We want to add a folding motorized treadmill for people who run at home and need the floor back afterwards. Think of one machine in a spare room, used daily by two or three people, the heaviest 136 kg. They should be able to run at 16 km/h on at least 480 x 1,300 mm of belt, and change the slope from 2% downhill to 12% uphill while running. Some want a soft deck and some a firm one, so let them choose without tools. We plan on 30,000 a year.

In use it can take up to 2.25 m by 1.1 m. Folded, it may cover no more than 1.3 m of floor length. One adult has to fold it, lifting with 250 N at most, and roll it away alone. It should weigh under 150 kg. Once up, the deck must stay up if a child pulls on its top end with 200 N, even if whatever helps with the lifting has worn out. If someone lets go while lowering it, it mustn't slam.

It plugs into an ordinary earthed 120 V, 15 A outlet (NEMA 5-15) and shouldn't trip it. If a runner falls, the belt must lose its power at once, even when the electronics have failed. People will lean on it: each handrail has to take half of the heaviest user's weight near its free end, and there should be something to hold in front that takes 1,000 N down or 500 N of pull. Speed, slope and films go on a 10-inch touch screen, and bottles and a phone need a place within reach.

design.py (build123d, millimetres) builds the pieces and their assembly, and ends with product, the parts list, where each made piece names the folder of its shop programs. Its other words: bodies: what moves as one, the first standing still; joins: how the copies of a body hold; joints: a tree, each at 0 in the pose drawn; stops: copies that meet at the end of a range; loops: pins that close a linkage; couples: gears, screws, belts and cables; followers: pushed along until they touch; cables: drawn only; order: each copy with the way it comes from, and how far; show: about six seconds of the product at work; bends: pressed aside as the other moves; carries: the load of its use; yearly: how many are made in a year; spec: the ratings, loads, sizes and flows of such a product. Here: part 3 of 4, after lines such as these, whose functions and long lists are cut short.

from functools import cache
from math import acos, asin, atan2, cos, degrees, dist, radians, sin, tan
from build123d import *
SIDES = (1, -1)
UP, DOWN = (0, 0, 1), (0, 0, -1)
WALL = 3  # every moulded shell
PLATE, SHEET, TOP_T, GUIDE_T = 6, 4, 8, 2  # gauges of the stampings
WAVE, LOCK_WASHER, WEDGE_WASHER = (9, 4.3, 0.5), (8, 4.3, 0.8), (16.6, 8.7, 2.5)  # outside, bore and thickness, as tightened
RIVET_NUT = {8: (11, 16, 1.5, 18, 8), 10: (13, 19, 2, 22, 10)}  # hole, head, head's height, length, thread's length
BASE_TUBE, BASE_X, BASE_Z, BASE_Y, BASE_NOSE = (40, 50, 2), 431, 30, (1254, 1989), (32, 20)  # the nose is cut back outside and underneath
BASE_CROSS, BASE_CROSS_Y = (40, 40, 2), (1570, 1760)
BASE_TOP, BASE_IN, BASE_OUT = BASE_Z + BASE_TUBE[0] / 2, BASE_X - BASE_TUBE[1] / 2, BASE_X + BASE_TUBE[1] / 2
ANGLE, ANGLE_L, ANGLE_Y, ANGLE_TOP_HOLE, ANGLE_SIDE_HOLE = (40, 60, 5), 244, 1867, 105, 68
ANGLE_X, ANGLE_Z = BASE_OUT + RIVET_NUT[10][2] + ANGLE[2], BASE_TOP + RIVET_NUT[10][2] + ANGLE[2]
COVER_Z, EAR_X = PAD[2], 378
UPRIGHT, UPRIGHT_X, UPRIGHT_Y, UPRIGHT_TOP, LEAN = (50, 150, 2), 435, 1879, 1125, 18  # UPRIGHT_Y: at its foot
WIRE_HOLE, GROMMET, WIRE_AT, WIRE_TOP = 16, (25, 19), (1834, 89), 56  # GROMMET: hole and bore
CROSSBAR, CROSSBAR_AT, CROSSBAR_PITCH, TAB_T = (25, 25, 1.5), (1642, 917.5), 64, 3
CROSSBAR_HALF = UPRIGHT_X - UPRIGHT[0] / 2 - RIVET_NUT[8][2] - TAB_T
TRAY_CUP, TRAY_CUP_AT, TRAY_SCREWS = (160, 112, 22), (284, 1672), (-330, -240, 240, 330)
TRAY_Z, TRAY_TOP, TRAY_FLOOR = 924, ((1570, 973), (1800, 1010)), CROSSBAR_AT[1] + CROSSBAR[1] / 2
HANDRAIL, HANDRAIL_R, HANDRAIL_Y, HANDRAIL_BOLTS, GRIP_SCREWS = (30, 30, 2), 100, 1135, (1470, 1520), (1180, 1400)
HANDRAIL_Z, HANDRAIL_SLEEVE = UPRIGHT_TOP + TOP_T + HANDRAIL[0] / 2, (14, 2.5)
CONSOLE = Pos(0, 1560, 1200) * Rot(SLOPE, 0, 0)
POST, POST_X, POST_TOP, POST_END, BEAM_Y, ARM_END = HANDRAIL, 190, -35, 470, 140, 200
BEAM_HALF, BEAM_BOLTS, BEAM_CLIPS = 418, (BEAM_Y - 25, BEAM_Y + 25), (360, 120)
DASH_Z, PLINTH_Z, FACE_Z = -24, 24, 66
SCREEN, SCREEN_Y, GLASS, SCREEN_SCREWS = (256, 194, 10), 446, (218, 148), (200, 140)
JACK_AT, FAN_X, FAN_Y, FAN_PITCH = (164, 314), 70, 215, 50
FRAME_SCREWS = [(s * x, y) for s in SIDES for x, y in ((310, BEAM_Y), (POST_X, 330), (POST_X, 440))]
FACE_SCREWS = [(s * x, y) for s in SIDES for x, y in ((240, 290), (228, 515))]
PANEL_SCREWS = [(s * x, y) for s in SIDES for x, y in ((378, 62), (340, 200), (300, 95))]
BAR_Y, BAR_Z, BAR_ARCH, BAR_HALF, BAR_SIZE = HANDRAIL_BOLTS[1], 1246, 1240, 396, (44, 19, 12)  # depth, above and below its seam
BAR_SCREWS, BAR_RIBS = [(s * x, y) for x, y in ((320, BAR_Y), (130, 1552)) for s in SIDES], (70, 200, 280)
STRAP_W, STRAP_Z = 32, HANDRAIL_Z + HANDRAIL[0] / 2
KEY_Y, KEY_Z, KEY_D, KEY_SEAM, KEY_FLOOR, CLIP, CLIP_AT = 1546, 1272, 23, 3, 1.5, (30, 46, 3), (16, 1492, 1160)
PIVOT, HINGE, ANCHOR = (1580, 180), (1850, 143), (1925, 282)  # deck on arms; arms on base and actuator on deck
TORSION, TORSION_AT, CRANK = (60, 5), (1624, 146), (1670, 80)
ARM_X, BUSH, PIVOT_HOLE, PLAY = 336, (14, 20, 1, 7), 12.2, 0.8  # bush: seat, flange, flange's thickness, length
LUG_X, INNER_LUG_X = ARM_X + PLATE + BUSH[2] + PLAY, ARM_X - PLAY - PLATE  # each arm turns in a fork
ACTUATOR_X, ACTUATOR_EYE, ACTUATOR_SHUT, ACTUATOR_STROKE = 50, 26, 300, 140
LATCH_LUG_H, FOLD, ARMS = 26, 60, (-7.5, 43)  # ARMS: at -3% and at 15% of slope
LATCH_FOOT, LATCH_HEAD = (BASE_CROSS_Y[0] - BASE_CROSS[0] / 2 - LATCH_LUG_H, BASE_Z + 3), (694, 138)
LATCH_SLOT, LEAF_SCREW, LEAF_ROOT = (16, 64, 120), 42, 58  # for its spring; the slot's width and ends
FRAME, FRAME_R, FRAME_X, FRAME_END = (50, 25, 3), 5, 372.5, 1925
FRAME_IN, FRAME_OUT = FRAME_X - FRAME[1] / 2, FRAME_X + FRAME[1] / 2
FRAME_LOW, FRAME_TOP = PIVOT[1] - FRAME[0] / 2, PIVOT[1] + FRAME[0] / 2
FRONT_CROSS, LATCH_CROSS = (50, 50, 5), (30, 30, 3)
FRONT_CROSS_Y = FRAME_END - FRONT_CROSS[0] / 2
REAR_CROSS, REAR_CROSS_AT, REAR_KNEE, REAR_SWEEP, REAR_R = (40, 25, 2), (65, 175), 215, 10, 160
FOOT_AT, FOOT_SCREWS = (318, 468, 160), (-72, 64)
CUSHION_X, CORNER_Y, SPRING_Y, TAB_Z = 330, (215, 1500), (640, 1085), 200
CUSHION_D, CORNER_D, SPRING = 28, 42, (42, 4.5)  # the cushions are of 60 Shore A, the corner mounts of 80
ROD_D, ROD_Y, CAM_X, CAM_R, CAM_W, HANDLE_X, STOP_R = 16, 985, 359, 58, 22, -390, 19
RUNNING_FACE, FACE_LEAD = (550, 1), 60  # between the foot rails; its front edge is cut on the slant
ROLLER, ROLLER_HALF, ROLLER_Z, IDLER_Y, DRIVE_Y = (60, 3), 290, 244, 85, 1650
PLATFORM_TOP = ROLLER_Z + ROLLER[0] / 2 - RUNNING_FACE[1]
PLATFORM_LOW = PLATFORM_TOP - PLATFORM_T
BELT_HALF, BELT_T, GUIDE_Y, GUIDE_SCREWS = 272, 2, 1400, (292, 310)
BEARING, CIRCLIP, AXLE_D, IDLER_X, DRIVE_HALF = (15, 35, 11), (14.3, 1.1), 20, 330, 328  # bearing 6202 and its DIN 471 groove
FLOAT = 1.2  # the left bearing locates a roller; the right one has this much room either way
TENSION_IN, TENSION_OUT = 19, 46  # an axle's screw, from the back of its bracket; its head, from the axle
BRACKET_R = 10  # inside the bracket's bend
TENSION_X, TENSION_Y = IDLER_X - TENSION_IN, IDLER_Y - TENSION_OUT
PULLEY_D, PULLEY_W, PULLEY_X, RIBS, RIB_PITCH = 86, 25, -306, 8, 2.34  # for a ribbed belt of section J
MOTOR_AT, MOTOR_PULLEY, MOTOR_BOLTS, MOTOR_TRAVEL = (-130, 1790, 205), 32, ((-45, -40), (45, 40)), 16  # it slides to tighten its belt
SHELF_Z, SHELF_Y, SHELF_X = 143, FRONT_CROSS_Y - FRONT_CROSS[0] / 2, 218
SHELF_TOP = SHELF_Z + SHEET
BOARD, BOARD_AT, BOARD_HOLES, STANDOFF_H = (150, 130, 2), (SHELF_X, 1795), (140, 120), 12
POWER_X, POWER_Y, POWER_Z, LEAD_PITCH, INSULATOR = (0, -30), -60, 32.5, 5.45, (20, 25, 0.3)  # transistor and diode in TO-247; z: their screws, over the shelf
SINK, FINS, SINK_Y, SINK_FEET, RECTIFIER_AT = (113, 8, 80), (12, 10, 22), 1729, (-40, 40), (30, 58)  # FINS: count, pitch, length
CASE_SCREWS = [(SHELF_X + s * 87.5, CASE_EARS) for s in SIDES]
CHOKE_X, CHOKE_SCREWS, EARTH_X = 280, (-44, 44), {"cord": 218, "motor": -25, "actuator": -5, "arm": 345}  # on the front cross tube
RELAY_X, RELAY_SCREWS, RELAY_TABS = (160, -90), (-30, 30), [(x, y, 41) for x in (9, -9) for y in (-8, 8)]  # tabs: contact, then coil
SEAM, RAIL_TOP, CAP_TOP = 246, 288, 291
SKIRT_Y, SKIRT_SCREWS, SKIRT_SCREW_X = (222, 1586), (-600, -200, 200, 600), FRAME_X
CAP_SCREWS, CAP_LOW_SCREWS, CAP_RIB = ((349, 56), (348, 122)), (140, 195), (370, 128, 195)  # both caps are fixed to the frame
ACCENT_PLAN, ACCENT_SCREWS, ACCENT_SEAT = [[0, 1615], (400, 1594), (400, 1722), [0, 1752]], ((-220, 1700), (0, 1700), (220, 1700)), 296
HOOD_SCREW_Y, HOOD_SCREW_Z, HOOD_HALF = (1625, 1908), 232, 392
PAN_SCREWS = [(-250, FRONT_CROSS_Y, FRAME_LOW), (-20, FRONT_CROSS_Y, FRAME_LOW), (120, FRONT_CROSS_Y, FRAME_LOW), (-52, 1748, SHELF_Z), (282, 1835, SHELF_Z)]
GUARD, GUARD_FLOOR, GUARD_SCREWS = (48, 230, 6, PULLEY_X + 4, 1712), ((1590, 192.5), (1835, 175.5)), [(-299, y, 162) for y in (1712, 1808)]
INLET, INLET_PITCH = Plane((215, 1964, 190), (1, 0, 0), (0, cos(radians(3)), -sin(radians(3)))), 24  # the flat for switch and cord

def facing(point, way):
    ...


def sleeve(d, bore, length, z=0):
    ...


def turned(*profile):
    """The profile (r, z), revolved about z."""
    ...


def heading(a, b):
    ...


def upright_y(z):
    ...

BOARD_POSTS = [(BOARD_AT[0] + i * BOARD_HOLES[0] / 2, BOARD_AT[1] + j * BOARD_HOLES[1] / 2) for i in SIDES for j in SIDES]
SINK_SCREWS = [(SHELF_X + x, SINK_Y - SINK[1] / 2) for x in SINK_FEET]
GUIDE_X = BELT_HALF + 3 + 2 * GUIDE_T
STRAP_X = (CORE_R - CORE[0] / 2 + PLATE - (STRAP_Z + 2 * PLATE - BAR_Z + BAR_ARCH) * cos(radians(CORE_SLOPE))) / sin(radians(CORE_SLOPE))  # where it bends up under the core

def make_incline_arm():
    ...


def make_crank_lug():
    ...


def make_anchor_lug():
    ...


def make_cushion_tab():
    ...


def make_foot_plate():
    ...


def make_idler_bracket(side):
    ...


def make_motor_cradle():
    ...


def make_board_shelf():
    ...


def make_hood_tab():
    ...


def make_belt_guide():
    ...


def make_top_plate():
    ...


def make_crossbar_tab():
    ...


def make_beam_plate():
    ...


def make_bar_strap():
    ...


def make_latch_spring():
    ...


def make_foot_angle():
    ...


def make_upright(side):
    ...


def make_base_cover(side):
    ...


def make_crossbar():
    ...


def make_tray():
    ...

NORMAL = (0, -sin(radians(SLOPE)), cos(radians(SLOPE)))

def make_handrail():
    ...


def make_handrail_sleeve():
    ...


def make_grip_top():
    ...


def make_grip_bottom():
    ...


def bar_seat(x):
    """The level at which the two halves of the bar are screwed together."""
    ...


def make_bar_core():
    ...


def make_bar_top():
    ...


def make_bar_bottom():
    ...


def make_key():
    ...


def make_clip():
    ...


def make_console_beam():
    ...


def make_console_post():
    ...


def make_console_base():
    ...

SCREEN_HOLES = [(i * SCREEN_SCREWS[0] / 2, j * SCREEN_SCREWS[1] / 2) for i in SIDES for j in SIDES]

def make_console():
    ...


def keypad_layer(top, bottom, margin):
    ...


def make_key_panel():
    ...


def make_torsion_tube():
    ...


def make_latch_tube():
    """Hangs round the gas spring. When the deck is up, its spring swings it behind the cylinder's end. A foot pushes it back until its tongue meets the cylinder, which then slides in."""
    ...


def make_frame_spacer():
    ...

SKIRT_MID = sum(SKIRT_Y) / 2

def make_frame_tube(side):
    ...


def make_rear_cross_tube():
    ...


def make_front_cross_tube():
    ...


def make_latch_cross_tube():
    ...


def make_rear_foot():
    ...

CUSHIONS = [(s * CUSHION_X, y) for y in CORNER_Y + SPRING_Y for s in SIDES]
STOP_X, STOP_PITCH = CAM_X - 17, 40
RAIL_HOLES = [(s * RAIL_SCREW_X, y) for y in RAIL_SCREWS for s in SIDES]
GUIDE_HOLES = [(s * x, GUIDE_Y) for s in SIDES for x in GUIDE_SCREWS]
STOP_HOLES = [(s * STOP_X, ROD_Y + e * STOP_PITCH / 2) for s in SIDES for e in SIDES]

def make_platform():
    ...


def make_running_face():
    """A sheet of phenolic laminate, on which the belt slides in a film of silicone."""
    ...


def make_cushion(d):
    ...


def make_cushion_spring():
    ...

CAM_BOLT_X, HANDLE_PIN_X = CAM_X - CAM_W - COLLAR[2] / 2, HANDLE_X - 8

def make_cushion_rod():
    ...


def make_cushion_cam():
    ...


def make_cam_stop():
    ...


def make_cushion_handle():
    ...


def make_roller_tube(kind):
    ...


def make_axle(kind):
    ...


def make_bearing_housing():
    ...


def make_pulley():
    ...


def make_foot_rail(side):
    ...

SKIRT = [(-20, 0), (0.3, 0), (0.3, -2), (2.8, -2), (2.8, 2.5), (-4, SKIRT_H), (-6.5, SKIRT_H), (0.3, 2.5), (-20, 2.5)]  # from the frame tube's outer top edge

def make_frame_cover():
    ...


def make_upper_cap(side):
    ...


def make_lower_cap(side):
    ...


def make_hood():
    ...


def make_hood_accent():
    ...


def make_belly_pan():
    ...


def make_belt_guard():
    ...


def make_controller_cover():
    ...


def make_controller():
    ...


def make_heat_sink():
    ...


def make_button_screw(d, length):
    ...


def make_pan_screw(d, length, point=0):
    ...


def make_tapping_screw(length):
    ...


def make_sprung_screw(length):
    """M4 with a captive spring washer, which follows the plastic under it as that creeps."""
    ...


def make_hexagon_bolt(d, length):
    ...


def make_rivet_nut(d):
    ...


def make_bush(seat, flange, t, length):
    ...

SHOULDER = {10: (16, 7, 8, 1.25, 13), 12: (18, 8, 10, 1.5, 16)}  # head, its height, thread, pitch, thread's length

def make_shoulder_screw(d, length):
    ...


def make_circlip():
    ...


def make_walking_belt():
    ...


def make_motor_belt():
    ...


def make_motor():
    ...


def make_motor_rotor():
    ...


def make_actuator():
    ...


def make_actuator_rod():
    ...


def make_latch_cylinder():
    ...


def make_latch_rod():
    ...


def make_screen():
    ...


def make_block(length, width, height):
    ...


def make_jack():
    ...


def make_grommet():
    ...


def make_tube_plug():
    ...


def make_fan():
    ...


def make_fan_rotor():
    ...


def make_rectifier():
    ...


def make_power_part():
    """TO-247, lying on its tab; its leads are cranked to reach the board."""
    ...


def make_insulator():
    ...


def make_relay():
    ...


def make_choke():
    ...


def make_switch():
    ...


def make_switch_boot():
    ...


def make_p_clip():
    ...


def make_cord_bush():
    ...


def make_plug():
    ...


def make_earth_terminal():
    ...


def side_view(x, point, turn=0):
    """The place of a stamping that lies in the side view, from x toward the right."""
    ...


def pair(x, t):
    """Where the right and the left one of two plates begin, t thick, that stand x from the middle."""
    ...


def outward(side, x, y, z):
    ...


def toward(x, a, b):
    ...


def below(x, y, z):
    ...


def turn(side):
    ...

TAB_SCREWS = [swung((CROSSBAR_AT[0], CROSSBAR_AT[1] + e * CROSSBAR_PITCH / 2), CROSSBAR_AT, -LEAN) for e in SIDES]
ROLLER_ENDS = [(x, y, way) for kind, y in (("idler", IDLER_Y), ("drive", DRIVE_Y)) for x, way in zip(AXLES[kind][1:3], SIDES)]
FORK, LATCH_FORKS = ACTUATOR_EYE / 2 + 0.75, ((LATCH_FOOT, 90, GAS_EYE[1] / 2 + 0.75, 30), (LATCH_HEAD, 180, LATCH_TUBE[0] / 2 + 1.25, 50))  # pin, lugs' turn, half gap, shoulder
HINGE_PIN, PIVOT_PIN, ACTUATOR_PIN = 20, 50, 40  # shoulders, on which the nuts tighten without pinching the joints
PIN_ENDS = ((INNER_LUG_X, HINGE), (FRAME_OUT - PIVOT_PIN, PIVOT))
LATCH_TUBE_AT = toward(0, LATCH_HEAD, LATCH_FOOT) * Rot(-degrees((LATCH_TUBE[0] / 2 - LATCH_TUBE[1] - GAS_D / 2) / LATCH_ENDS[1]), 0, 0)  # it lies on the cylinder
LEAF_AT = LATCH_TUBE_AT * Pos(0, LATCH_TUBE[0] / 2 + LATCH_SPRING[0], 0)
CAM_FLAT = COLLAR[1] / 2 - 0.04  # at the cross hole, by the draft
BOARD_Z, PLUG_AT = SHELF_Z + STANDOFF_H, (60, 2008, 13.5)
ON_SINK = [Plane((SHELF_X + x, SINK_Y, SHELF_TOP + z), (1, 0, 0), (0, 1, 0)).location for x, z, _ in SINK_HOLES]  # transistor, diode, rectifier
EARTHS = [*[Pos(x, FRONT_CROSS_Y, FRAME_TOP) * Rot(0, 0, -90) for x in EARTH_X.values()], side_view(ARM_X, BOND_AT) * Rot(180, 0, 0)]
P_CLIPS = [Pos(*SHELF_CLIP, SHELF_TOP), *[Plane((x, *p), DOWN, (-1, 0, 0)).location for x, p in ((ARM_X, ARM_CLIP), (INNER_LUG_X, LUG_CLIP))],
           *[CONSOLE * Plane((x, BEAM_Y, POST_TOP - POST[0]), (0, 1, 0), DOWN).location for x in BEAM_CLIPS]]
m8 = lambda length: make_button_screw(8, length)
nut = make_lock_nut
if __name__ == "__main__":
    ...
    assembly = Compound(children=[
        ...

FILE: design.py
        *[outward(s, BASE_OUT, ANGLE_Y + e * ANGLE_SIDE_HOLE, BASE_Z) * make_rivet_nut(10) for s in SIDES for e in SIDES],  # Base rivet nut
        *[Pos(s * ANGLE_X, ANGLE_Y, ANGLE_Z) * turn(s) * Rot(0, 180, 0) * make_foot_angle() for s in SIDES],  # Foot angle
        *[Pos(s * BASE_X, ANGLE_Y + e * ANGLE_TOP_HOLE, ANGLE_Z) * make_hexagon_bolt(10, 30) for s in SIDES for e in SIDES],  # Upright bolt

        *[outward(s, ANGLE_X, ANGLE_Y + e * ANGLE_SIDE_HOLE, BASE_Z) * make_hexagon_bolt(10, 30) for s in SIDES for e in SIDES],  # Upright bolt
        Pos(UPRIGHT_X, UPRIGHT_Y, ANGLE_Z) * Rot(LEAN, 0, 0) * make_upright(1),  # Right upright-1
        Pos(-UPRIGHT_X, UPRIGHT_Y, ANGLE_Z) * Rot(LEAN, 0, 0) * make_upright(-1),  # Left upright-1
        *[Pos(s * UPRIGHT_X, upright_y(UPRIGHT_TOP), UPRIGHT_TOP) * make_top_plate() for s in SIDES],  # Top plate
        outward(-1, UPRIGHT[0] / 2 - UPRIGHT_X, *WIRE_AT) * make_grommet(),  # Grommet-1
        Location() * make_base_cover(1),  # Right base cover-1
        Location() * make_base_cover(-1),  # Left base cover-1
        *[Pos(s * EAR_X, y, BASE_TOP + WALL) * make_tapping_screw(13) for s in SIDES for y in BASE_CROSS_Y],  # Base cover screw
        *[outward(-s, UPRIGHT[0] / 2 - UPRIGHT_X, *p) * make_rivet_nut(8) for s in SIDES for p in TAB_SCREWS],  # Upright rivet nut
        Pos(0, *CROSSBAR_AT) * make_crossbar(),  # Crossbar-1
        *[side_view(x, CROSSBAR_AT, LEAN) * make_crossbar_tab() for x in pair(CROSSBAR_HALF, TAB_T)],  # Crossbar tab
        *[outward(-s, -CROSSBAR_HALF, *p) * m8(25) for s in SIDES for p in TAB_SCREWS],  # Crossbar screw
        Location() * make_tray(),  # Tray-1

        *[Pos(x, CROSSBAR_AT[0], TRAY_FLOOR + WALL) * make_tapping_screw(13) for x in TRAY_SCREWS],  # Tray screw
        *[Pos(s * UPRIGHT_X, 0, 0) * make_handrail() for s in SIDES],  # Handrail

        *[place * make_handrail_sleeve() for s in SIDES for place in (*[Pos(s * UPRIGHT_X, y, UPRIGHT_TOP + TOP_T) for y in HANDRAIL_BOLTS], *[CONSOLE * below(s * UPRIGHT_X, y, POST_TOP) for y in BEAM_BOLTS])],  # Handrail sleeve
        Location() * make_bar_core(),  # Bar core-1
        *[Pos(s * STRAP_X, BAR_Y, STRAP_Z) * Rot(0, 0, 90 * s) * make_bar_strap() for s in SIDES],  # Bar strap
        *[Pos(s * UPRIGHT_X, y, STRAP_Z + PLATE * (y == BAR_Y)) * m8(45) for s in SIDES for y in HANDRAIL_BOLTS],  # Handrail screw
        *[Pos(s * UPRIGHT_X, 0, 0) * make_grip_top() for s in SIDES],  # Grip top
        *[Pos(s * UPRIGHT_X, 0, 0) * make_grip_bottom() for s in SIDES],  # Grip bottom
        *[below(s * UPRIGHT_X, y, HANDRAIL_Z - HANDRAIL[0] / 2 - WALL) * make_tapping_screw(65) for s in SIDES for y in GRIP_SCREWS],  # Grip screw
        Location() * make_bar_top(),  # Bar top-1
        Location() * make_bar_bottom(),  # Bar bottom-1
        *[below(x, y, bar_seat(x) - WALL) * make_tapping_screw(16) for x, y in BAR_SCREWS],  # Bar screw
        below(0, KEY_Y, KEY_Z - KEY_FLOOR) * make_block(23, 14, 6),  # Key sensor-1
        Pos(0, KEY_Y, KEY_Z) * make_key(),  # Safety key-1
        Pos(0, KEY_Y, KEY_Z) * turned((0, 0), (6, 0), (6, 3), (0, 3)),  # Key magnet-1
        Pos(CLIP_AT) * Rot(90, 0, 0) * make_clip(),  # Clip-1
        CONSOLE * Pos(0, BEAM_Y, POST_TOP - POST[0] / 2) * make_console_beam(),  # Console beam-1
        *[CONSOLE * Pos(s * POST_X, 0, POST_TOP - POST[0] / 2) * make_console_post() for s in SIDES],  # Console post
        *[CONSOLE * Pos(s * UPRIGHT_X, BEAM_Y, POST_TOP) * turn(s) * make_beam_plate() for s in SIDES],  # Beam plate
        *[CONSOLE * Pos(s * UPRIGHT_X, y, POST_TOP + SHEET) * m8(45) for s in SIDES for y in BEAM_BOLTS],  # Beam bolt
        *[CONSOLE * below(s * UPRIGHT_X, y, POST_TOP - HANDRAIL[0]) * nut(8) for s in SIDES for y in BEAM_BOLTS],  # Beam nut
        *[CONSOLE * Pos(s * x, y, POST_TOP - POST[0] / 2) * Rot(-90, 0, 0) * make_tube_plug() for x, y in ((POST_X, POST_END), (UPRIGHT_X, ARM_END)) for s in SIDES],  # Tube plug
        CONSOLE * make_console_base(),  # Console base-1
        *[CONSOLE * Pos(*p, POST_TOP + WALL) * make_tapping_screw(13) for p in FRAME_SCREWS],  # Console base screw
        *[CONSOLE * Pos(s * FAN_X, FAN_Y, DASH_Z) * make_fan() for s in SIDES],  # Fan
        *[CONSOLE * Pos(s * FAN_X, FAN_Y, DASH_Z) * make_fan_rotor() for s in SIDES],  # Fan rotor
        *[CONSOLE * below(s * FAN_X + e * FAN_PITCH / 2, FAN_Y + e * FAN_PITCH / 2, DASH_Z - WALL) * make_tapping_screw(16) for s in SIDES for e in SIDES],  # Fan screw
        CONSOLE * make_key_panel(),  # Key panel-1
        CONSOLE * keypad_layer(0, 0.75, 0.5),  # Keypad-1
        *[CONSOLE * below(*p, DASH_Z - WALL) * make_tapping_screw(13) for p in PANEL_SCREWS],  # Key panel screw
        CONSOLE * make_console(),  # Console-1
        *[CONSOLE * below(*p, PLINTH_Z - WALL) * make_tapping_screw(38) for p in FACE_SCREWS],  # Console screw
        CONSOLE * Pos(0, SCREEN_Y, FACE_Z - SCREEN[2]) * make_screen(),  # Screen-1
        CONSOLE * Pos(0, SCREEN_Y, FACE_Z - 0.5) * make_block(*GLASS, 1),  # Screen glass-1
        *[CONSOLE * below(x, SCREEN_Y + y, FACE_Z - SCREEN[2] - WALL) * make_pan_screw(4, 8) for x, y in SCREEN_HOLES],  # Screen screw
        CONSOLE * Pos(*JACK_AT, FACE_Z) * make_jack(),  # Audio jack-1
        CONSOLE * Pos(*JACK_AT, FACE_Z) * sleeve(10, 6, 2),  # Jack nut-1
        *[side_view(x, PIVOT) * make_incline_arm() for x in pair(ARM_X, PLATE)],  # Incline arm
        side_view(0, TORSION_AT) * make_torsion_tube(),  # Torsion tube-1
        *[side_view(ACTUATOR_X + x, TORSION_AT, heading(TORSION_AT, CRANK)) * make_crank_lug() for x in pair(FORK, PLATE)],  # Crank lug
        *[outward(s, ARM_X + PLATE, *p) * make_bush(*BUSH) for p in (HINGE, PIVOT) for s in SIDES],  # Pivot bush
        *[outward(s, LUG_X + PLATE, *HINGE) * make_shoulder_screw(12, HINGE_PIN) for s in SIDES],  # Hinge bolt
        *[outward(s, FRAME_OUT, *PIVOT) * make_shoulder_screw(12, PIVOT_PIN) for s in SIDES],  # Pivot bolt
        *[outward(-s, -x, *p) * sleeve(20, 10.5, 2) for x, p in PIN_ENDS for s in SIDES],  # Pivot washer
        *[outward(-s, 2 - x, *p) * nut(10) for x, p in PIN_ENDS for s in SIDES],  # Pivot nut
        toward(ACTUATOR_X, ANCHOR, CRANK) * make_actuator(),  # Actuator-1
        toward(ACTUATOR_X, CRANK, ANCHOR) * make_actuator_rod(),  # Actuator rod-1
        *[outward(-1, FORK + PLATE - ACTUATOR_X, *p) * make_shoulder_screw(10, ACTUATOR_PIN) for p in (ANCHOR, CRANK)],  # Actuator bolt
        *[outward(1, ACTUATOR_X - FORK - PLATE + ACTUATOR_PIN, *p) * nut(8) for p in (ANCHOR, CRANK)],  # Actuator nut
        toward(0, LATCH_FOOT, LATCH_HEAD) * make_latch_cylinder(),  # Latch cylinder-1
        toward(0, LATCH_HEAD, LATCH_FOOT) * make_latch_rod(),  # Latch rod-1
        LATCH_TUBE_AT * make_latch_tube(),  # Latch tube-1
        LEAF_AT * Pos(0, 0, LEAF_ROOT) * Rot(90, 0, 0) * make_latch_spring(),  # Latch spring-1
        LEAF_AT * Pos(0, 0, LEAF_SCREW) * Rot(-90, 0, 0) * make_pan_screw(4, 6),  # Latch spring screw-1
        *[outward(1, gap + PLATE, *p) * make_shoulder_screw(10, length) for p, _, gap, length in LATCH_FORKS[:1]],  # Lower latch bolt
        *[outward(1, gap + PLATE, *p) * make_shoulder_screw(10, length) for p, _, gap, length in LATCH_FORKS[1:]],  # Upper latch bolt
        *[outward(-1, length - gap - PLATE, *p) * nut(8) for p, _, gap, length in LATCH_FORKS],  # Latch nut
        Pos(FRAME_X, 0, PIVOT[1]) * make_frame_tube(1),  # Right frame tube-1
        Pos(-FRAME_X, 0, PIVOT[1]) * make_frame_tube(-1),  # Left frame tube-1
        Pos(0, *REAR_CROSS_AT) * make_rear_cross_tube(),  # Rear cross tube-1
        Pos(0, FRONT_CROSS_Y, PIVOT[1]) * make_front_cross_tube(),  # Front cross tube-1
        Pos(0, LATCH_HEAD[0], LATCH_HEAD[1] + LATCH_LUG_H + LATCH_CROSS[1] / 2) * make_latch_cross_tube(),  # Latch cross tube-1
        *[outward(s, LUG_X, *PIVOT) * make_frame_spacer() for s in SIDES],  # Frame spacer
        *[side_view(ACTUATOR_X + x, ANCHOR) * make_anchor_lug() for x in pair(FORK, PLATE)],  # Anchor lug
        *[Plane((x + x / CUSHION_X * (FRAME_IN - 2 * PLATE - CUSHION_X), y, TAB_Z), (0, x, 0), DOWN).location * make_cushion_tab() for x, y in CUSHIONS],  # Cushion tab
        *[Pos(s * FOOT_AT[0], FOOT_AT[1], FOOT_AT[2] + SHEET * (s < 0)) * Rot(0, 90 - 90 * s, 0) * make_foot_plate() for s in SIDES],  # Foot plate
        Plane((FRAME_IN, DRIVE_Y + TENSION_OUT - BRACKET_R - PLATE, ROLLER_Z), UP, (-1, 0, 0)).location * make_idler_bracket(-1),  # Right roller bracket-1
        Plane((-FRAME_IN, DRIVE_Y + TENSION_OUT - BRACKET_R - PLATE, ROLLER_Z), DOWN, (1, 0, 0)).location * make_idler_bracket(1),  # Left roller bracket-1
        *[side_view(x, (y, HOOD_SCREW_Z)) * make_hood_tab() for y in HOOD_SCREW_Y for x in pair(FRAME_OUT - PLATE - 0.1, PLATE)],  # Hood tab
        Plane((IDLER_X, TENSION_Y + BRACKET_R + PLATE, ROLLER_Z), DOWN, (-1, 0, 0)).location * make_idler_bracket(1),  # Right idler bracket-1
        Plane((-IDLER_X, TENSION_Y + BRACKET_R + PLATE, ROLLER_Z), UP, (1, 0, 0)).location * make_idler_bracket(-1),  # Left idler bracket-1
        Pos(MOTOR_AT[0], SHELF_Y - 2 * SHEET, SHELF_Z) * make_motor_cradle(),  # Motor cradle-1
        Pos(SHELF_X, SHELF_Y - 2 * SHEET, SHELF_Z) * make_board_shelf(),  # Board shelf-1
        *[Pos(s * FOOT_AT[0], *FOOT_AT[1:]) * make_rear_foot() for s in SIDES],  # Rear foot
        *[below(s * FOOT_AT[0], FOOT_AT[1] + y, FOOT_AT[2] - WALL) * make_sprung_screw(10) for s in SIDES for y in FOOT_SCREWS],  # Foot screw
        Pos(0, ROD_Y, PIVOT[1]) * make_cushion_rod(),  # Cushion rod-1
        *[outward(s, x, ROD_Y, PIVOT[1]) * make_bush(ROD_D + 2, 24, 1, 12) for s, x in ((-1, -FRAME_IN), (1, -FRAME_IN), (-1, FRAME_OUT))],  # Rod bush
        *[Plane((s * CAM_X, ROD_Y, PIVOT[1]), (0, s, 0), (-s, 0, 0)).location * make_cushion_cam() for s in SIDES],  # Cushion cam
        Plane((HANDLE_X, ROD_Y, PIVOT[1]), (0, 1, 0), (-1, 0, 0)).location * make_cushion_handle(),  # Cushion handle-1
        outward(-1, FRAME_OUT + 1, ROD_Y, PIVOT[1]) * sleeve(24, ROD_D + 0.2, 5),  # Friction washer-1
        facing((HANDLE_PIN_X, ROD_Y - 15, PIVOT[1]), (0, 1, 0)) * sleeve(4, 2.4, 30),  # Spring pin-1
        *[facing((s * CAM_BOLT_X, ROD_Y - CAM_FLAT, PIVOT[1]), (0, -1, 0)) * make_pan_screw(4, 30) for s in SIDES],  # Cam screw
        *[facing((s * CAM_BOLT_X, ROD_Y + CAM_FLAT, PIVOT[1]), (0, 1, 0)) * nut(4) for s in SIDES],  # Cam nut
        outward(-1, FRAME_OUT, ROD_Y + STOP_R, PIVOT[1]) * make_pan_screw(4, 10),  # Stop screw-1
        *[below(s * STOP_X, ROD_Y, PLATFORM_LOW) * make_cam_stop() for s in SIDES],  # Cam stop
        *[below(*p, PLATFORM_LOW - WALL) * make_tapping_screw(19) for p in STOP_HOLES],  # Cam stop screw
        *[Pos(x, y, TAB_Z) * make_cushion(CORNER_D) for x, y in CUSHIONS if y in CORNER_Y],  # Corner mount
        *[Pos(x, y, TAB_Z) * make_cushion(CUSHION_D) for x, y in CUSHIONS if y in SPRING_Y],  # Cushion
        *[Pos(x, y, TAB_Z) * make_cushion_spring() for x, y in CUSHIONS if y in SPRING_Y],  # Cushion spring
        Pos(0, 0, PLATFORM_LOW) * make_platform(),  # Platform-1
        Pos(0, 0, PLATFORM_TOP + RUNNING_FACE[1] / 2) * make_running_face(),  # Running face-1
        *[Pos(*p, PLATFORM_TOP) * m8(90) for p in CUSHIONS],  # Platform bolt
        *[below(*p, TAB_Z - PLATE) * nut(8) for p in CUSHIONS],  # Platform nut
        *[Plane((s * GUIDE_X, GUIDE_Y, PLATFORM_LOW), (0, -s, 0), DOWN).location * make_belt_guide() for s in SIDES],  # Belt guide
        *[below(*p, PLATFORM_LOW - GUIDE_T) * make_tapping_screw(19) for p in GUIDE_HOLES],  # Guide screw
        side_view(0, (IDLER_Y, ROLLER_Z)) * make_roller_tube("idler"),  # Idler tube-1
        side_view(0, (DRIVE_Y, ROLLER_Z)) * make_roller_tube("drive"),  # Drive tube-1
        side_view(0, (IDLER_Y, ROLLER_Z), 90) * make_axle("idler"),  # Idler axle-1
        side_view(0, (DRIVE_Y, ROLLER_Z), 90) * make_axle("drive"),  # Drive axle-1
        *[facing((x, y, ROLLER_Z), (way, 0, 0)) * make_bearing_housing() for x, y, way in ROLLER_ENDS],  # Bearing housing
        *[facing((x, y, ROLLER_Z), (way, 0, 0)) * sleeve(BEARING[1], 21.5, BEARING[2]) for x, y, way in ROLLER_ENDS],  # Bearing outer ring
        *[facing((x, y, ROLLER_Z), (way, 0, 0)) * sleeve(21.4, BEARING[0], BEARING[2]) for x, y, way in ROLLER_ENDS],  # Bearing inner ring
        *[facing((x + FLOAT * (way < 0), y, ROLLER_Z), (-way, 0, 0)) * make_circlip() for x, y, way in ROLLER_ENDS],  # Circlip
        side_view(PULLEY_X, (DRIVE_Y, ROLLER_Z)) * make_pulley(),  # Pulley-1
        *[facing((s * TENSION_X, TENSION_Y, ROLLER_Z), (0, -1, 0)) * make_button_screw(6, 60) for s in SIDES],  # Idler screw
        *[facing((s * (FRAME_IN - TENSION_IN), DRIVE_Y + TENSION_OUT, ROLLER_Z), (0, 1, 0)) * make_button_screw(6, 60) for s in SIDES],  # Axle screw
        Location() * make_walking_belt(),  # Walking belt-1
        Pos(PULLEY_X, 0, 0) * make_motor_belt(),  # Motor belt-1
        Pos(MOTOR_AT) * make_motor(),  # Motor-1
        side_view(MOTOR_AT[0], MOTOR_AT[1:]) * make_motor_rotor(),  # Motor rotor-1
        *[below(MOTOR_AT[0] + x, MOTOR_AT[1] + y, SHELF_Z) * sleeve(*WEDGE_WASHER) for x, y in MOTOR_BOLTS],  # Motor washer
        *[below(MOTOR_AT[0] + x, MOTOR_AT[1] + y, SHELF_Z - WEDGE_WASHER[2]) * make_hexagon_bolt(8, 16) for x, y in MOTOR_BOLTS],  # Motor bolt
        *[Pos(*p, SHELF_Z) * sleeve(4.2, 3, STANDOFF_H) for p in BOARD_POSTS],  # Standoff
        Pos(*BOARD_AT, BOARD_Z) * make_controller(),  # Controller-1
        *[Pos(*p, BOARD_Z + BOARD[2]) * make_pan_screw(3, 6) for p in BOARD_POSTS],  # Board screw
        Pos(SHELF_X, SINK_Y, SHELF_TOP) * make_heat_sink(),  # Heat sink-1
        *[below(*p, SHELF_Z) * make_pan_screw(4, 10) for p in SINK_SCREWS],  # Heat sink screw
        *[place * make_insulator() for place in ON_SINK[:2]],  # Insulating pad

        ON_SINK[0] * Pos(0, 0, INSULATOR[2]) * make_power_part(),  # Power transistor-1
        ON_SINK[1] * Pos(0, 0, INSULATOR[2]) * make_power_part(),  # Freewheel diode-1
        *[place * Pos(0, 0, INSULATOR[2] + 5) * make_pan_screw(3, 12) for place in ON_SINK[:2]],  # Transistor screw
        ON_SINK[2] * make_rectifier(),  # Rectifier-1
        ON_SINK[2] * Pos(0, 0, 11) * make_pan_screw(4, 20),  # Rectifier screw-1

        Pos(CHOKE_X, FRONT_CROSS_Y, FRAME_TOP) * make_choke(),  # Choke-1
        *[Pos(CHOKE_X + x, FRONT_CROSS_Y, FRAME_TOP + 1.6) * sleeve(*LOCK_WASHER) for x in CHOKE_SCREWS],  # Choke washer
        *[Pos(CHOKE_X + x, FRONT_CROSS_Y, FRAME_TOP + 1.6 + LOCK_WASHER[2]) * make_pan_screw(4, 8) for x in CHOKE_SCREWS],  # Choke screw
        *[Pos(x, FRONT_CROSS_Y, FRAME_TOP) * make_relay() for x in RELAY_X],  # Safety relay
        *[Pos(x + e, FRONT_CROSS_Y, FRAME_TOP + 2) * make_pan_screw(4, 8) for x in RELAY_X for e in RELAY_SCREWS],  # Relay screw
        *[place * sleeve(*LOCK_WASHER) for place in EARTHS],  # Earth washer
        *[place * Pos(0, 0, 0.8) * make_earth_terminal() for place in EARTHS],  # Earth terminal
        *[place * Pos(0, 0, 1.6) * make_pan_screw(4, 8) for place in EARTHS],  # Earth screw
        Location() * make_controller_cover(),  # Controller cover-1
        *[Pos(*p, SHELF_TOP + WALL) * make_sprung_screw(10) for p in CASE_SCREWS],  # Cover screw
        *[place * make_p_clip() for place in P_CLIPS],  # Cable clip
        *[place * Pos(0, 0, 2.4) * make_pan_screw(4, 8) for place in P_CLIPS[:3]],  # Clip screw
        *[place * Pos(0, 0, 2.4) * make_tapping_screw(13) for place in P_CLIPS[3:]],  # Beam clip screw
        Location() * make_belly_pan(),  # Belly pan-1
        Location() * make_belt_guard(),  # Belt guard-1
        *[below(x, y, z - WALL) * make_tapping_screw(16) for x, y, z in GUARD_SCREWS],  # Guard screw
        *[below(x, y, z - WALL) * make_sprung_screw(10) for x, y, z in PAN_SCREWS],  # Pan screw
        INLET.location * Pos(-INLET_PITCH, 0) * make_switch(),  # Power switch-1
        INLET.location * Pos(-INLET_PITCH, 0) * make_switch_boot(),  # Switch boot-1
        INLET.location * Pos(INLET_PITCH, 0) * make_cord_bush(),  # Cord bush-1
        Pos(PLUG_AT) * Rot(0, 0, 90) * Rot(90, 0, 0) * make_plug(),  # Plug-1
        Location() * make_hood(),  # Hood-1
        Location() * make_hood_accent(),  # Hood accent-1
        *[below(*p, ACCENT_SEAT) * make_tapping_screw(13) for p in ACCENT_SCREWS],  # Accent screw
        *[outward(s, HOOD_HALF - 0.3, y, HOOD_SCREW_Z) * make_sprung_screw(16) for s in SIDES for y in HOOD_SCREW_Y],  # Hood screw
        *[Pos(s * FRAME_OUT, SKIRT_MID, FRAME_TOP) * turn(s) * make_frame_cover() for s in SIDES],  # Frame cover
        *[Pos(s * SKIRT_SCREW_X, SKIRT_MID + y, FRAME_TOP + SKIRT[-1][1]) * make_sprung_screw(10) for s in SIDES for y in SKIRT_SCREWS],  # Frame cover screw
        Location() * make_foot_rail(1),  # Right foot rail-1
        Location() * make_foot_rail(-1),  # Left foot rail-1
        Location() * make_upper_cap(1),  # Right upper cap-1
        Location() * make_upper_cap(-1),  # Left upper cap-1
        *[below(*p, PLATFORM_LOW) * sleeve(16, 4.3, 1.2) for p in RAIL_HOLES],  # Rail washer
        *[below(*p, PLATFORM_LOW - 1.2) * make_tapping_screw(32) for p in RAIL_HOLES],  # Rail screw
        Location() * make_lower_cap(1),  # Right lower cap-1
        Location() * make_lower_cap(-1),  # Left lower cap-1
        *[below(s * FRAME_X, y, FRAME_LOW - WALL) * make_sprung_screw(10) for s in SIDES for y in CAP_LOW_SCREWS],  # Cap screw
        *[below(s * x, y, SEAM - WALL) * make_tapping_screw(38) for s in SIDES for x, y in CAP_SCREWS],  # Upper cap screw
    ])


# ---------------------------------------------------------------- the product

def made(count, material, finish, folder=None, **more):
    return count, {"material": material, "finish": finish, "folder": folder, **more}


def bought(count, name, finish="zinc steel", material="steel", **more):
    return count, {"bought": name, "finish": finish, "material": material, **more}


def standard(count, name):
    return count, {"bought": name}


def thread(d, pitch, start, end, male=False):
    return {"male": male, "d": d, "pitch": pitch, "from": start, "to": end}


def rivet_nut(count, d, pitch):
    _, _, high, length, threaded = RIVET_NUT[d]
    return bought(count, f"blind rivet nut M{d}, flat head, steel", threads=[thread(d, pitch, [0, 0, high - length + threaded], [0, 0, high - length])])


def shoulder_screw(count, d, length):
    _, _, m, pitch, threaded = SHOULDER[d]
    return bought(count, f"ISO 7379 shoulder screw, shoulder {d} x {length}, thread M{m}", "blackened steel", "alloy steel 12.9", threads=[thread(m, pitch, [0, 0, -length], [0, 0, -length - threaded], True)])


def sprung_screw(count, length):
    return bought(count, f"pan head screw M4 x {length} with captive spring washer, DIN 6900-2", threads=[thread(4, 0.7, [0, 0, 0], [0, 0, WAVE[2] - length], True)])


STEEL, STRONG, PAINT, ZINC = "mild steel S235", "structural steel S355", "#4a4d52 paint", "zinc steel"
BLACK, GREY, SILVER = "#2b2c2f plastic", "#55585e plastic", "#9a9da3 plastic"
MOTOR = "treadmill motor with flywheel, pulley, reed tachometer and thermal cut-out, fan-cooled, permanent magnet, 130 V DC 1500 W, 4250 rpm"
ACTUATOR = "incline actuator 120 V AC 60 W, 8000 N, stroke 140, self-locking, with end switches and position potentiometer"
LATCH = "gas spring with eyes 14/28, stroke 500, length 1138, 1300 N, damped in compression with 5 N s/mm, rising to 60 N s/mm from length 940 to 840, and in extension with 10 N s/mm over the last 100"
TOOTHED = "DIN 6798 A toothed lock washer M4"
FAN, TABLET = "axial fan 60 x 60 x 25, 12 V 2 W", "10 inch touch screen computer with speakers, 12 V 12 W"
PIECES = {
    "Right base tube": made(1, STEEL, PAINT), "Left base tube": made(1, STEEL, PAINT), "Base cross tube": made(2, STEEL, PAINT),
    "Hinge lug": made(4, STEEL, PAINT), "Latch lug": made(4, STEEL, PAINT), "Latch tube": made(1, STEEL, PAINT),
    "Latch spring": made(1, "stainless spring steel 301", "stainless steel", flexible=True), "Pad": made(4, "rubber", "black rubber"), "Wheel": made(2, "PA6", GREY),
    "Foot angle": made(2, STEEL, PAINT), "Right upright": made(1, STEEL, PAINT), "Left upright": made(1, STEEL, PAINT), "Top plate": made(2, STEEL, PAINT),
    "Right base cover": made(1, "PP", BLACK), "Left base cover": made(1, "PP", BLACK),
    "Crossbar": made(1, STEEL, PAINT), "Crossbar tab": made(2, STEEL, PAINT), "Tray": made(1, "PP", BLACK),
    "Handrail": made(2, STRONG, PAINT), "Handrail sleeve": made(8, STEEL, PAINT), "Bar core": made(1, STRONG, PAINT), "Bar strap": made(2, STRONG, PAINT),
    "Grip top": made(2, "ABS", BLACK), "Grip bottom": made(2, "ABS", BLACK),
    "Bar top": made(1, "PA6-GF30", GREY), "Bar bottom": made(1, "PA6-GF30", BLACK), "Safety key": made(1, "ABS", "#c0281e plastic"), "Clip": made(1, "acetal (POM)", "#c0281e plastic"),
    "Console beam": made(1, STEEL, PAINT), "Console post": made(2, STEEL, PAINT), "Beam plate": made(2, STEEL, PAINT),
    "Console base": made(1, "PP", BLACK), "Key panel": made(1, "ABS", GREY), "Console": made(1, "ABS", GREY),
    "Incline arm": made(2, STEEL, PAINT), "Torsion tube": made(1, STRONG, PAINT), "Crank lug": made(2, STEEL, PAINT),
    "Right frame tube": made(1, STRONG, PAINT), "Left frame tube": made(1, STRONG, PAINT), "Rear cross tube": made(1, STEEL, PAINT),
    "Front cross tube": made(1, STRONG, PAINT), "Latch cross tube": made(1, STRONG, PAINT), "Frame spacer": made(2, STEEL, PAINT), "Anchor lug": made(2, STEEL, PAINT),
    "Cushion tab": made(8, STEEL, PAINT), "Foot plate": made(2, STEEL, PAINT), "Right roller bracket": made(1, STRONG, PAINT, "left_idler_bracket"), "Left roller bracket": made(1, STRONG, PAINT, "right_idler_bracket"),
    "Right idler bracket": made(1, STRONG, PAINT), "Left idler bracket": made(1, STRONG, PAINT), "Hood tab": made(4, STEEL, PAINT), "Motor cradle": made(1, STEEL, PAINT), "Board shelf": made(1, STEEL, PAINT),
    "Rear foot": made(2, "PP", BLACK), "Cushion rod": made(1, STEEL, ZINC), "Cushion cam": made(2, "PA6-GF30", BLACK), "Cushion handle": made(1, "PA6-GF30", BLACK),
    "Cam stop": made(2, "PA6", BLACK), "Corner mount": made(4, "rubber NR", "black rubber"), "Cushion": made(4, "rubber NR", "black rubber"), "Cushion spring": made(4, "spring steel", "blackened steel"),
    "Platform": made(1, "MDF", "black paint"), "Running face": made(1, "phenolic laminate", BLACK), "Belt guide": made(2, STEEL, ZINC),
    "Idler tube": made(1, STEEL, ZINC), "Drive tube": made(1, STEEL, ZINC), "Idler axle": made(1, "steel C45", "blackened steel"), "Drive axle": made(1, "steel C45", "blackened steel"),
    "Bearing housing": made(4, "PA6-GF30", BLACK), "Pulley": made(1, "PA6-GF30", BLACK), "Controller": made(1, "FR4", "green"), "Heat sink": made(1, "aluminium 6063-T6", "aluminium"),
    "Belly pan": made(1, "PP V0", BLACK), "Belt guard": made(1, "PP V0", BLACK), "Controller cover": made(1, "ABS V0", BLACK), "Hood": made(1, "ABS V0", BLACK), "Hood accent": made(1, "ABS V0", SILVER), "Frame cover": made(2, "PVC", GREY),
    "Right foot rail": made(1, "PP", SILVER), "Left foot rail": made(1, "PP", SILVER),
    "Right upper cap": made(1, "PP", GREY), "Left upper cap": made(1, "PP", GREY), "Right lower cap": made(1, "PP", BLACK), "Left lower cap": made(1, "PP", BLACK),

    "Motor": bought(1, MOTOR, "black paint", grams=7500, threads=[thread(8, 1.25, [x, y, SHELF_TOP - MOTOR_AT[2]], [x, y, SHELF_TOP - MOTOR_AT[2] + 13]) for x, y in MOTOR_BOLTS]),
    "Motor rotor": bought(1, MOTOR, "steel", grams=4500),
    "Actuator": bought(1, ACTUATOR, "aluminium", grams=1600), "Actuator rod": bought(1, ACTUATOR, "chrome", grams=500),
    "Latch cylinder": bought(1, LATCH, "black paint", grams=830), "Latch rod": bought(1, LATCH, "chrome", grams=700),
    "Walking belt": bought(1, "endless treadmill belt 544 x 3305 x 2, PVC on polyester, its back soaked with silicone", "#1c1c1e rubber", "rubber", grams=3800),
    "Motor belt": bought(1, "ribbed drive belt, section J, 8 ribs, 483 long", "black rubber", "rubber", grams=35),
    "Bearing outer ring": standard(4, "BEARING 6202"), "Bearing inner ring": standard(4, "BEARING 6202"),
    "Screen": bought(1, TABLET, "black plastic", "ABS", grams=600, threads=[thread(4, 0.7, [x, y, 0], [x, y, 7]) for x, y in SCREEN_HOLES]),
    "Screen glass": bought(1, TABLET, "#1d3550 plastic", "glass", grams=80),
    "Keypad": bought(1, "self-adhesive membrane keypad", BLACK, "PET", grams=60),
    "Audio jack": bought(1, "headphone socket 3.5 mm with a long neck M6 x 0.5", "chrome", "brass", grams=3, threads=[thread(6, 0.5, [0, 0, 2], [0, 0, -WALL], True)]),
    "Jack nut": bought(1, "knurled ring nut M6 x 0.5", "chrome", "brass", threads=[thread(6, 0.5, [0, 0, 0], [0, 0, 2])]),
    "Grommet": bought(1, "cable grommet for a 25 hole in 2 mm sheet, bore 19", "black rubber", "rubber"),
    "Tube plug": bought(4, "tube end plug for tube 30 x 30 x 1-2.5", "black plastic", "LDPE", grams=5),
    "Fan": bought(2, FAN, "black plastic", "PBT-GF30", grams=38), "Fan rotor": bought(2, FAN, "black plastic", "PBT-GF30", grams=26),
    "Key sensor": bought(1, "reed sensor with two separate contacts and a steel keeper 14 x 1.5 in its face, normally open, 12 V 0.5 A", "black plastic", "ABS", grams=6), "Key magnet": standard(1, "MAGNET 12x3"),
    "Rectifier": bought(1, "bridge rectifier 25 A 600 V in a moulded case, with tabs", "black plastic", "PBT-GF30", grams=18), "Rectifier screw": standard(1, "ISO7045 M4x20"),
    "Power transistor": bought(1, "MOSFET IRFP4668 in TO-247, 200 V", "black plastic", "copper", grams=6),
    "Freewheel diode": bought(1, "fast diode MUR3040PT in TO-247, 400 V 30 A", "black plastic", "copper", grams=6),
    "Insulating pad": bought(2, "insulating thermal pad for TO-247, 20 x 25 x 0.3, 4 kV", "grey rubber", "silicone"),
    "Choke": bought(1, "mains choke 2 mH 15 A on an EI 76 core, with insulated leads", "black paint", grams=1200),
    "Safety relay": bought(2, "power relay with flange and tabs for insulated receptacles, normally open, 250 V 30 A, coil 12 V 1.9 W", "black plastic", "PBT-GF30", grams=90),
    "Power switch": bought(1, "rocker switch with circuit breaker 32 x 25, cut-out 30.2 x 22.2, 2-pole, 120 V 15 A", "#c0281e plastic", "PA6", grams=16),
    "Cord bush": bought(1, "strain relief bushing, hole 15.9, round cord 9.2", "black plastic", "PA6", grams=3),
    "Plug": bought(1, "earthed mains plug NEMA 5-15P, moulded on a cord SJT 14/3, 125 V 15 A", "black plastic", "PVC", grams=27),
    "Earth terminal": bought(5, "crimp ring terminal M4, 1.5-2.5 mm2", "tin", "copper", grams=1), "Earth washer": bought(5, TOOTHED),
    "Wheel rivet nut": rivet_nut(2, 8, 1.25), "Upright rivet nut": rivet_nut(4, 8, 1.25), "Base rivet nut": rivet_nut(8, 10, 1.5),
    "Wheel sleeve": bought(2, "steel spacer sleeve 12 x 8.2 x 20"), "Rail washer": bought(8, "large washer M4, 16 x 1.2"), "Spring pin": bought(1, "spring pin 4 x 30", "blackened steel", "spring steel"),
    "Rod bush": bought(3, "flanged plain bush 16 x 18 x 12, flange 24, plastic", "dark grey plastic", "PA6"),
    "Friction washer": bought(1, "rubber washer 24 x 16 x 5", "black rubber", "rubber"),
    "Pivot bush": bought(4, "flanged plain bush 12 x 14 x 7, flange 20, plastic", "dark grey plastic", "PA6-GF30"),
    "Circlip": bought(4, "DIN 471 circlip for a 15 shaft", "blackened steel", "spring steel"),
    "Switch boot": bought(1, "insulating boot for a rocker switch 30 x 22", "black rubber", "rubber", grams=4), "Cable clip": bought(5, "nylon cable clamp, bore 10, for an M4 screw", "black plastic", "PA6"),
    "Hinge bolt": shoulder_screw(2, 12, HINGE_PIN), "Pivot bolt": shoulder_screw(2, 12, PIVOT_PIN), "Pivot washer": standard(4, "ISO7089 M10"), "Pivot nut": standard(4, "ISO7040 M10"),
    "Actuator bolt": shoulder_screw(2, 10, ACTUATOR_PIN), "Lower latch bolt": shoulder_screw(1, 10, LATCH_FORKS[0][3]), "Upper latch bolt": shoulder_screw(1, 10, LATCH_FORKS[1][3]),
    "Upright bolt": standard(8, "ISO4017 M10x30"), "Actuator nut": standard(2, "ISO7040 M8"), "Motor bolt": standard(2, "ISO4017 M8x16"),
    "Motor washer": bought(2, "wedge lock washer pair M8, DIN 25201, 8.7 x 16.6 x 2.5"), "Choke washer": bought(2, TOOTHED),
    "Wheel screw": standard(2, "ISO7380 M8x40"), "Wheel washer": standard(2, "ISO7089 M8"), "Crossbar screw": standard(4, "ISO7380 M8x25"), "Handrail screw": standard(4, "ISO7380 M8x45"), "Beam bolt": standard(4, "ISO7380 M8x45"),
    "Platform bolt": standard(8, "ISO7380 M8x90"), "Axle screw": standard(2, "ISO7380 M6x60"), "Idler screw": standard(2, "ISO7380 M6x60"),
    "Cam nut": standard(2, "ISO10511 M4"), "Beam nut": standard(4, "ISO7040 M8"), "Latch nut": standard(2, "ISO7040 M8"), "Platform nut": standard(8, "ISO7040 M8"), "Standoff": standard(4, "STANDOFF M3x12"),
    **{f"{name} screw": standard(count, f"ISO7045 M{size}") for name, count, size in (
        ("Screen", 4, "4x8"), ("Earth", 5, "4x8"), ("Choke", 2, "4x8"), ("Relay", 4, "4x8"), ("Clip", 3, "4x8"), ("Heat sink", 2, "4x10"), ("Transistor", 2, "3x12"), ("Board", 4, "3x6"),
        ("Cam", 2, "4x30"), ("Stop", 1, "4x10"), ("Latch spring", 1, "4x6"))},
    **{f"{name} screw": sprung_screw(count, length) for name, count, length in (("Cover", 2, 10), ("Hood", 4, 16), ("Pan", 5, 10), ("Foot", 4, 10), ("Frame cover", 8, 10), ("Cap", 4, 10))},
    **{f"{name} screw": standard(count, f"TAPPING 4.2x{length}") for name, count, length in (
        ("Base cover", 4, 13), ("Tray", 4, 13), ("Grip", 4, 65), ("Bar", 4, 16), ("Console base", 6, 13), ("Beam clip", 2, 13), ("Fan", 4, 16), ("Key panel", 6, 13), ("Console", 4, 38),
        ("Cam stop", 4, 19), ("Guide", 4, 19), ("Accent", 3, 13), ("Guard", 2, 16), ("Rail", 8, 32), ("Upper cap", 4, 38))},
}


def copies(*names):
    """Every copy of each piece; a name with a number stands for itself."""
    return [copy for name in names for copy in ([f"{name}-{k + 1}" for k in range(PIECES[name][0])] if name in PIECES else [name])]


def some(name, *numbers):
    return [f"{name}-{k}" for k in numbers]


def joined(how, first, second):
    """The copies of both lists in pairs; the shorter list goes round again."""
    a, b = copies(*first), copies(*second)
    return [[a[k % len(a)], b[k % len(b)], how] for k in range(max(len(a), len(b)))]


def put(names, way=UP, travel=60, **more):
    return {"put": copies(*names), "from": list(way), "travel": travel, **more}


def put_pair(name, travel=60, inward=False, numbers=((1,), (2,))):
    """The right copies from the right and the left ones from the left, or each from the other side."""
    return [put(some(name, *ks), (-s if inward else s, 0, 0), travel) for s, ks in zip(SIDES, numbers)]


def slid_in(name, *path, numbers):
    """The right copies along the path, which leads outward from their place, and the left ones along its mirror image."""
    return [{"put": some(name, *ks), "path": [[s * x, y, z] for x, y, z in path]} for s, ks in zip(SIDES, numbers)]


def group(name, first, *steps, way=UP, travel=300):
    return [{"group": name, "steps": [{"put": copies(*first)}, *steps]}, {"put": ["@" + name], "from": list(way), "travel": travel}]


def hinge(name, on, moves, point, x=0, **more):
    return {"name": name, "type": "hinge", "on": on, "moves": moves, "at": [x, *point], "axis": [-1, 0, 0], **more}


def slide(name, on, moves, a, b, x, **more):
    return {"name": name, "type": "slide", "on": on, "moves": moves, "at": [x, *a], "axis": [0, (b[0] - a[0]) / dist(a, b), (b[1] - a[1]) / dist(a, b)], **more}


RIGHT, LEFT, FRONT, REAR, BACK, UPHILL = (1, 0, 0), (-1, 0, 0), (0, 1, 0), (0, -1, 0), tuple(-v for v in NORMAL), (0, NORMAL[2], -NORMAL[1])
BASE_TUBES, FRAME_TUBES, UPRIGHTS = ["Right base tube", "Left base tube"], ["Right frame tube", "Left frame tube"], ["Right upright", "Left upright"]
ROLLER_BRACKETS = ["Right roller bracket", "Left roller bracket"]
WELDS = [  # MIG fillets
    *[w for tube in BASE_TUBES for w in joined("weld", ["Base cross tube"], [tube])], *joined("weld", ["Hinge lug"], ["Base cross tube-2"]), *joined("weld", some("Latch lug", 1, 2), ["Base cross tube-1"]),
    *joined("weld", ["Foot angle", "Top plate"], UPRIGHTS), *joined("weld", ["Crossbar tab"], ["Crossbar"]), *joined("weld", ["Bar strap"], ["Bar core"]), *joined("weld", ["Console post", "Beam plate"], ["Console beam"]),
    *joined("weld", ["Incline arm", "Crank lug"], ["Torsion tube"]), *joined("weld", ["Handrail sleeve"], ["Handrail-1"] * 4 + ["Handrail-2"] * 4),
    *[w for tube in FRAME_TUBES for w in joined("weld", ["Rear cross tube", "Front cross tube", "Latch cross tube"], [tube])],
    *joined("weld", ["Frame spacer", "Cushion tab", "Foot plate", *ROLLER_BRACKETS, "Hood tab"], FRAME_TUBES), *joined("weld", ["Right idler bracket", "Left idler bracket"], ["Rear cross tube"]),
    *joined("weld", ["Anchor lug", "Motor cradle", "Board shelf"], ["Front cross tube"]), *joined("weld", some("Latch lug", 3, 4), ["Latch cross tube"])]


def roller(kind, a, b, *more):
    ends = ((a, LEFT), (b, RIGHT))
    housings = [put([f"Bearing housing-{k}"], way) for k, way in ends]
    bearings = [step for k, way in ends for step in (put([f"Bearing outer ring-{k}", f"Bearing inner ring-{k}"], way), put([f"Circlip-{k}"], way))]
    return {"group": kind, "steps": [{"put": [f"{kind} tube-1"]}, *more, *housings, put([f"{kind} axle"], RIGHT, 750), *bearings]}


def earthed(way, *numbers):
    return [put(some(f"Earth {name}", *numbers), way) for name in ("washer", "terminal", "screw")]


DECK_STEPS = [
    *group("deck frame", ["Front cross tube"], put(["Latch cross tube"]), put(["Right frame tube"], RIGHT), put(["Left frame tube"], LEFT), put(["Rear cross tube"], REAR),
           put(["Cushion tab", "Foot plate", *ROLLER_BRACKETS, "Right idler bracket", "Left idler bracket", "Anchor lug", "Hood tab"]), *put_pair("Frame spacer"),
           put(["Motor cradle", "Board shelf"], REAR), put(some("Latch lug", 3, 4), DOWN)),
    put(["Rear foot"], DOWN), put(["Foot screw"], DOWN, 180),
    put(["Rod bush-1", "Rod bush-3"], LEFT, 20), put(["Rod bush-2"], RIGHT, 20), put(["Stop screw"], LEFT), put(["Cushion cam"], DOWN),
    *group("cushion rod", ["Cushion rod"], put(["Friction washer"], LEFT), put(["Cushion handle"], LEFT), put(["Spring pin"], REAR, 50), way=LEFT, travel=800),
    put(["Cam screw"], REAR, 40), put(["Cam nut"], FRONT, 20),
    put(["Standoff"], DOWN, 20),
    *group("controller", ["Heat sink"], put(["Insulating pad", "Rectifier"], FRONT), put(["Power transistor", "Freewheel diode"], FRONT), put(["Transistor screw", "Rectifier screw"], FRONT),
           put(["Controller"], DOWN, 20), travel=100),
    put(["Board screw"]), put(["Heat sink screw"], DOWN, 20), put(["Choke", "Safety relay"]), put(["Choke washer"], UP, 80), put(["Choke screw", "Relay screw"], UP, 80), *earthed(UP, 1, 2, 3, 4),
    put(["Cable clip-1"]), put(["Clip screw-1"]), put(["Controller cover"], UP, 100), put(["Cover screw"], UP, 100),
    put(["Motor", "Motor rotor"], UP, 150), put(["Motor washer"], DOWN), put(["Motor bolt"], DOWN),
    put(["Actuator", "Actuator rod"], UP, 150), put(["Actuator bolt-1"], LEFT), put(["Actuator nut-1"], RIGHT, 20),
    roller("Idler", 1, 2), {"put": ["@Idler"], "path": [[0, 45, 0], [0, 0, 100]]}, put(["Idler screw"], REAR, 70),
    roller("Drive", 3, 4, put(["Pulley"], LEFT, 80)), {"put": ["@Drive"], "path": [[0, -45, 0], [0, 0, 100]]}, put(["Axle screw"], FRONT, 70),
    put(["Corner mount", "Cushion"]), put(["Cushion spring"]),

    *group("platform", ["Platform"], put(["Running face"]), put(["Belt guide", "Cam stop"], DOWN), put(["Guide screw", "Cam stop screw"], DOWN), travel=100),
    put(["Platform bolt"], UP, 100), put(["Platform nut"], DOWN, 20),
    {"put": ["Walking belt-1", "Motor belt-1"], "in_place": "wound"},  # both are endless: they go over platform, rollers and motor before these are bolted down
    put(["Frame cover"]), put(["Frame cover screw"], UP, 90), put(["Right foot rail", "Left foot rail"]), put(["Rail washer"], DOWN, 20), put(["Rail screw"], DOWN, 40),
    put(["Right lower cap", "Left lower cap"], DOWN, 120), put(["Cap screw"], DOWN), put(["Right upper cap", "Left upper cap"], UP, 100), put(["Upper cap screw"], DOWN, 140),
    *group("pan", ["Belly pan"], put(["Power switch", "Cord bush"], tuple(INLET.z_dir)), put(["Switch boot"], -INLET.z_dir, 30), put(["Belt guard"]), put(["Guard screw"], DOWN), way=DOWN, travel=140), put(["Pan screw"], DOWN),
    *group("hood", ["Hood"], put(["Hood accent"], UP, 80), put(["Accent screw"], DOWN), travel=100), *put_pair("Hood screw", 20, numbers=((1, 2), (3, 4)))]
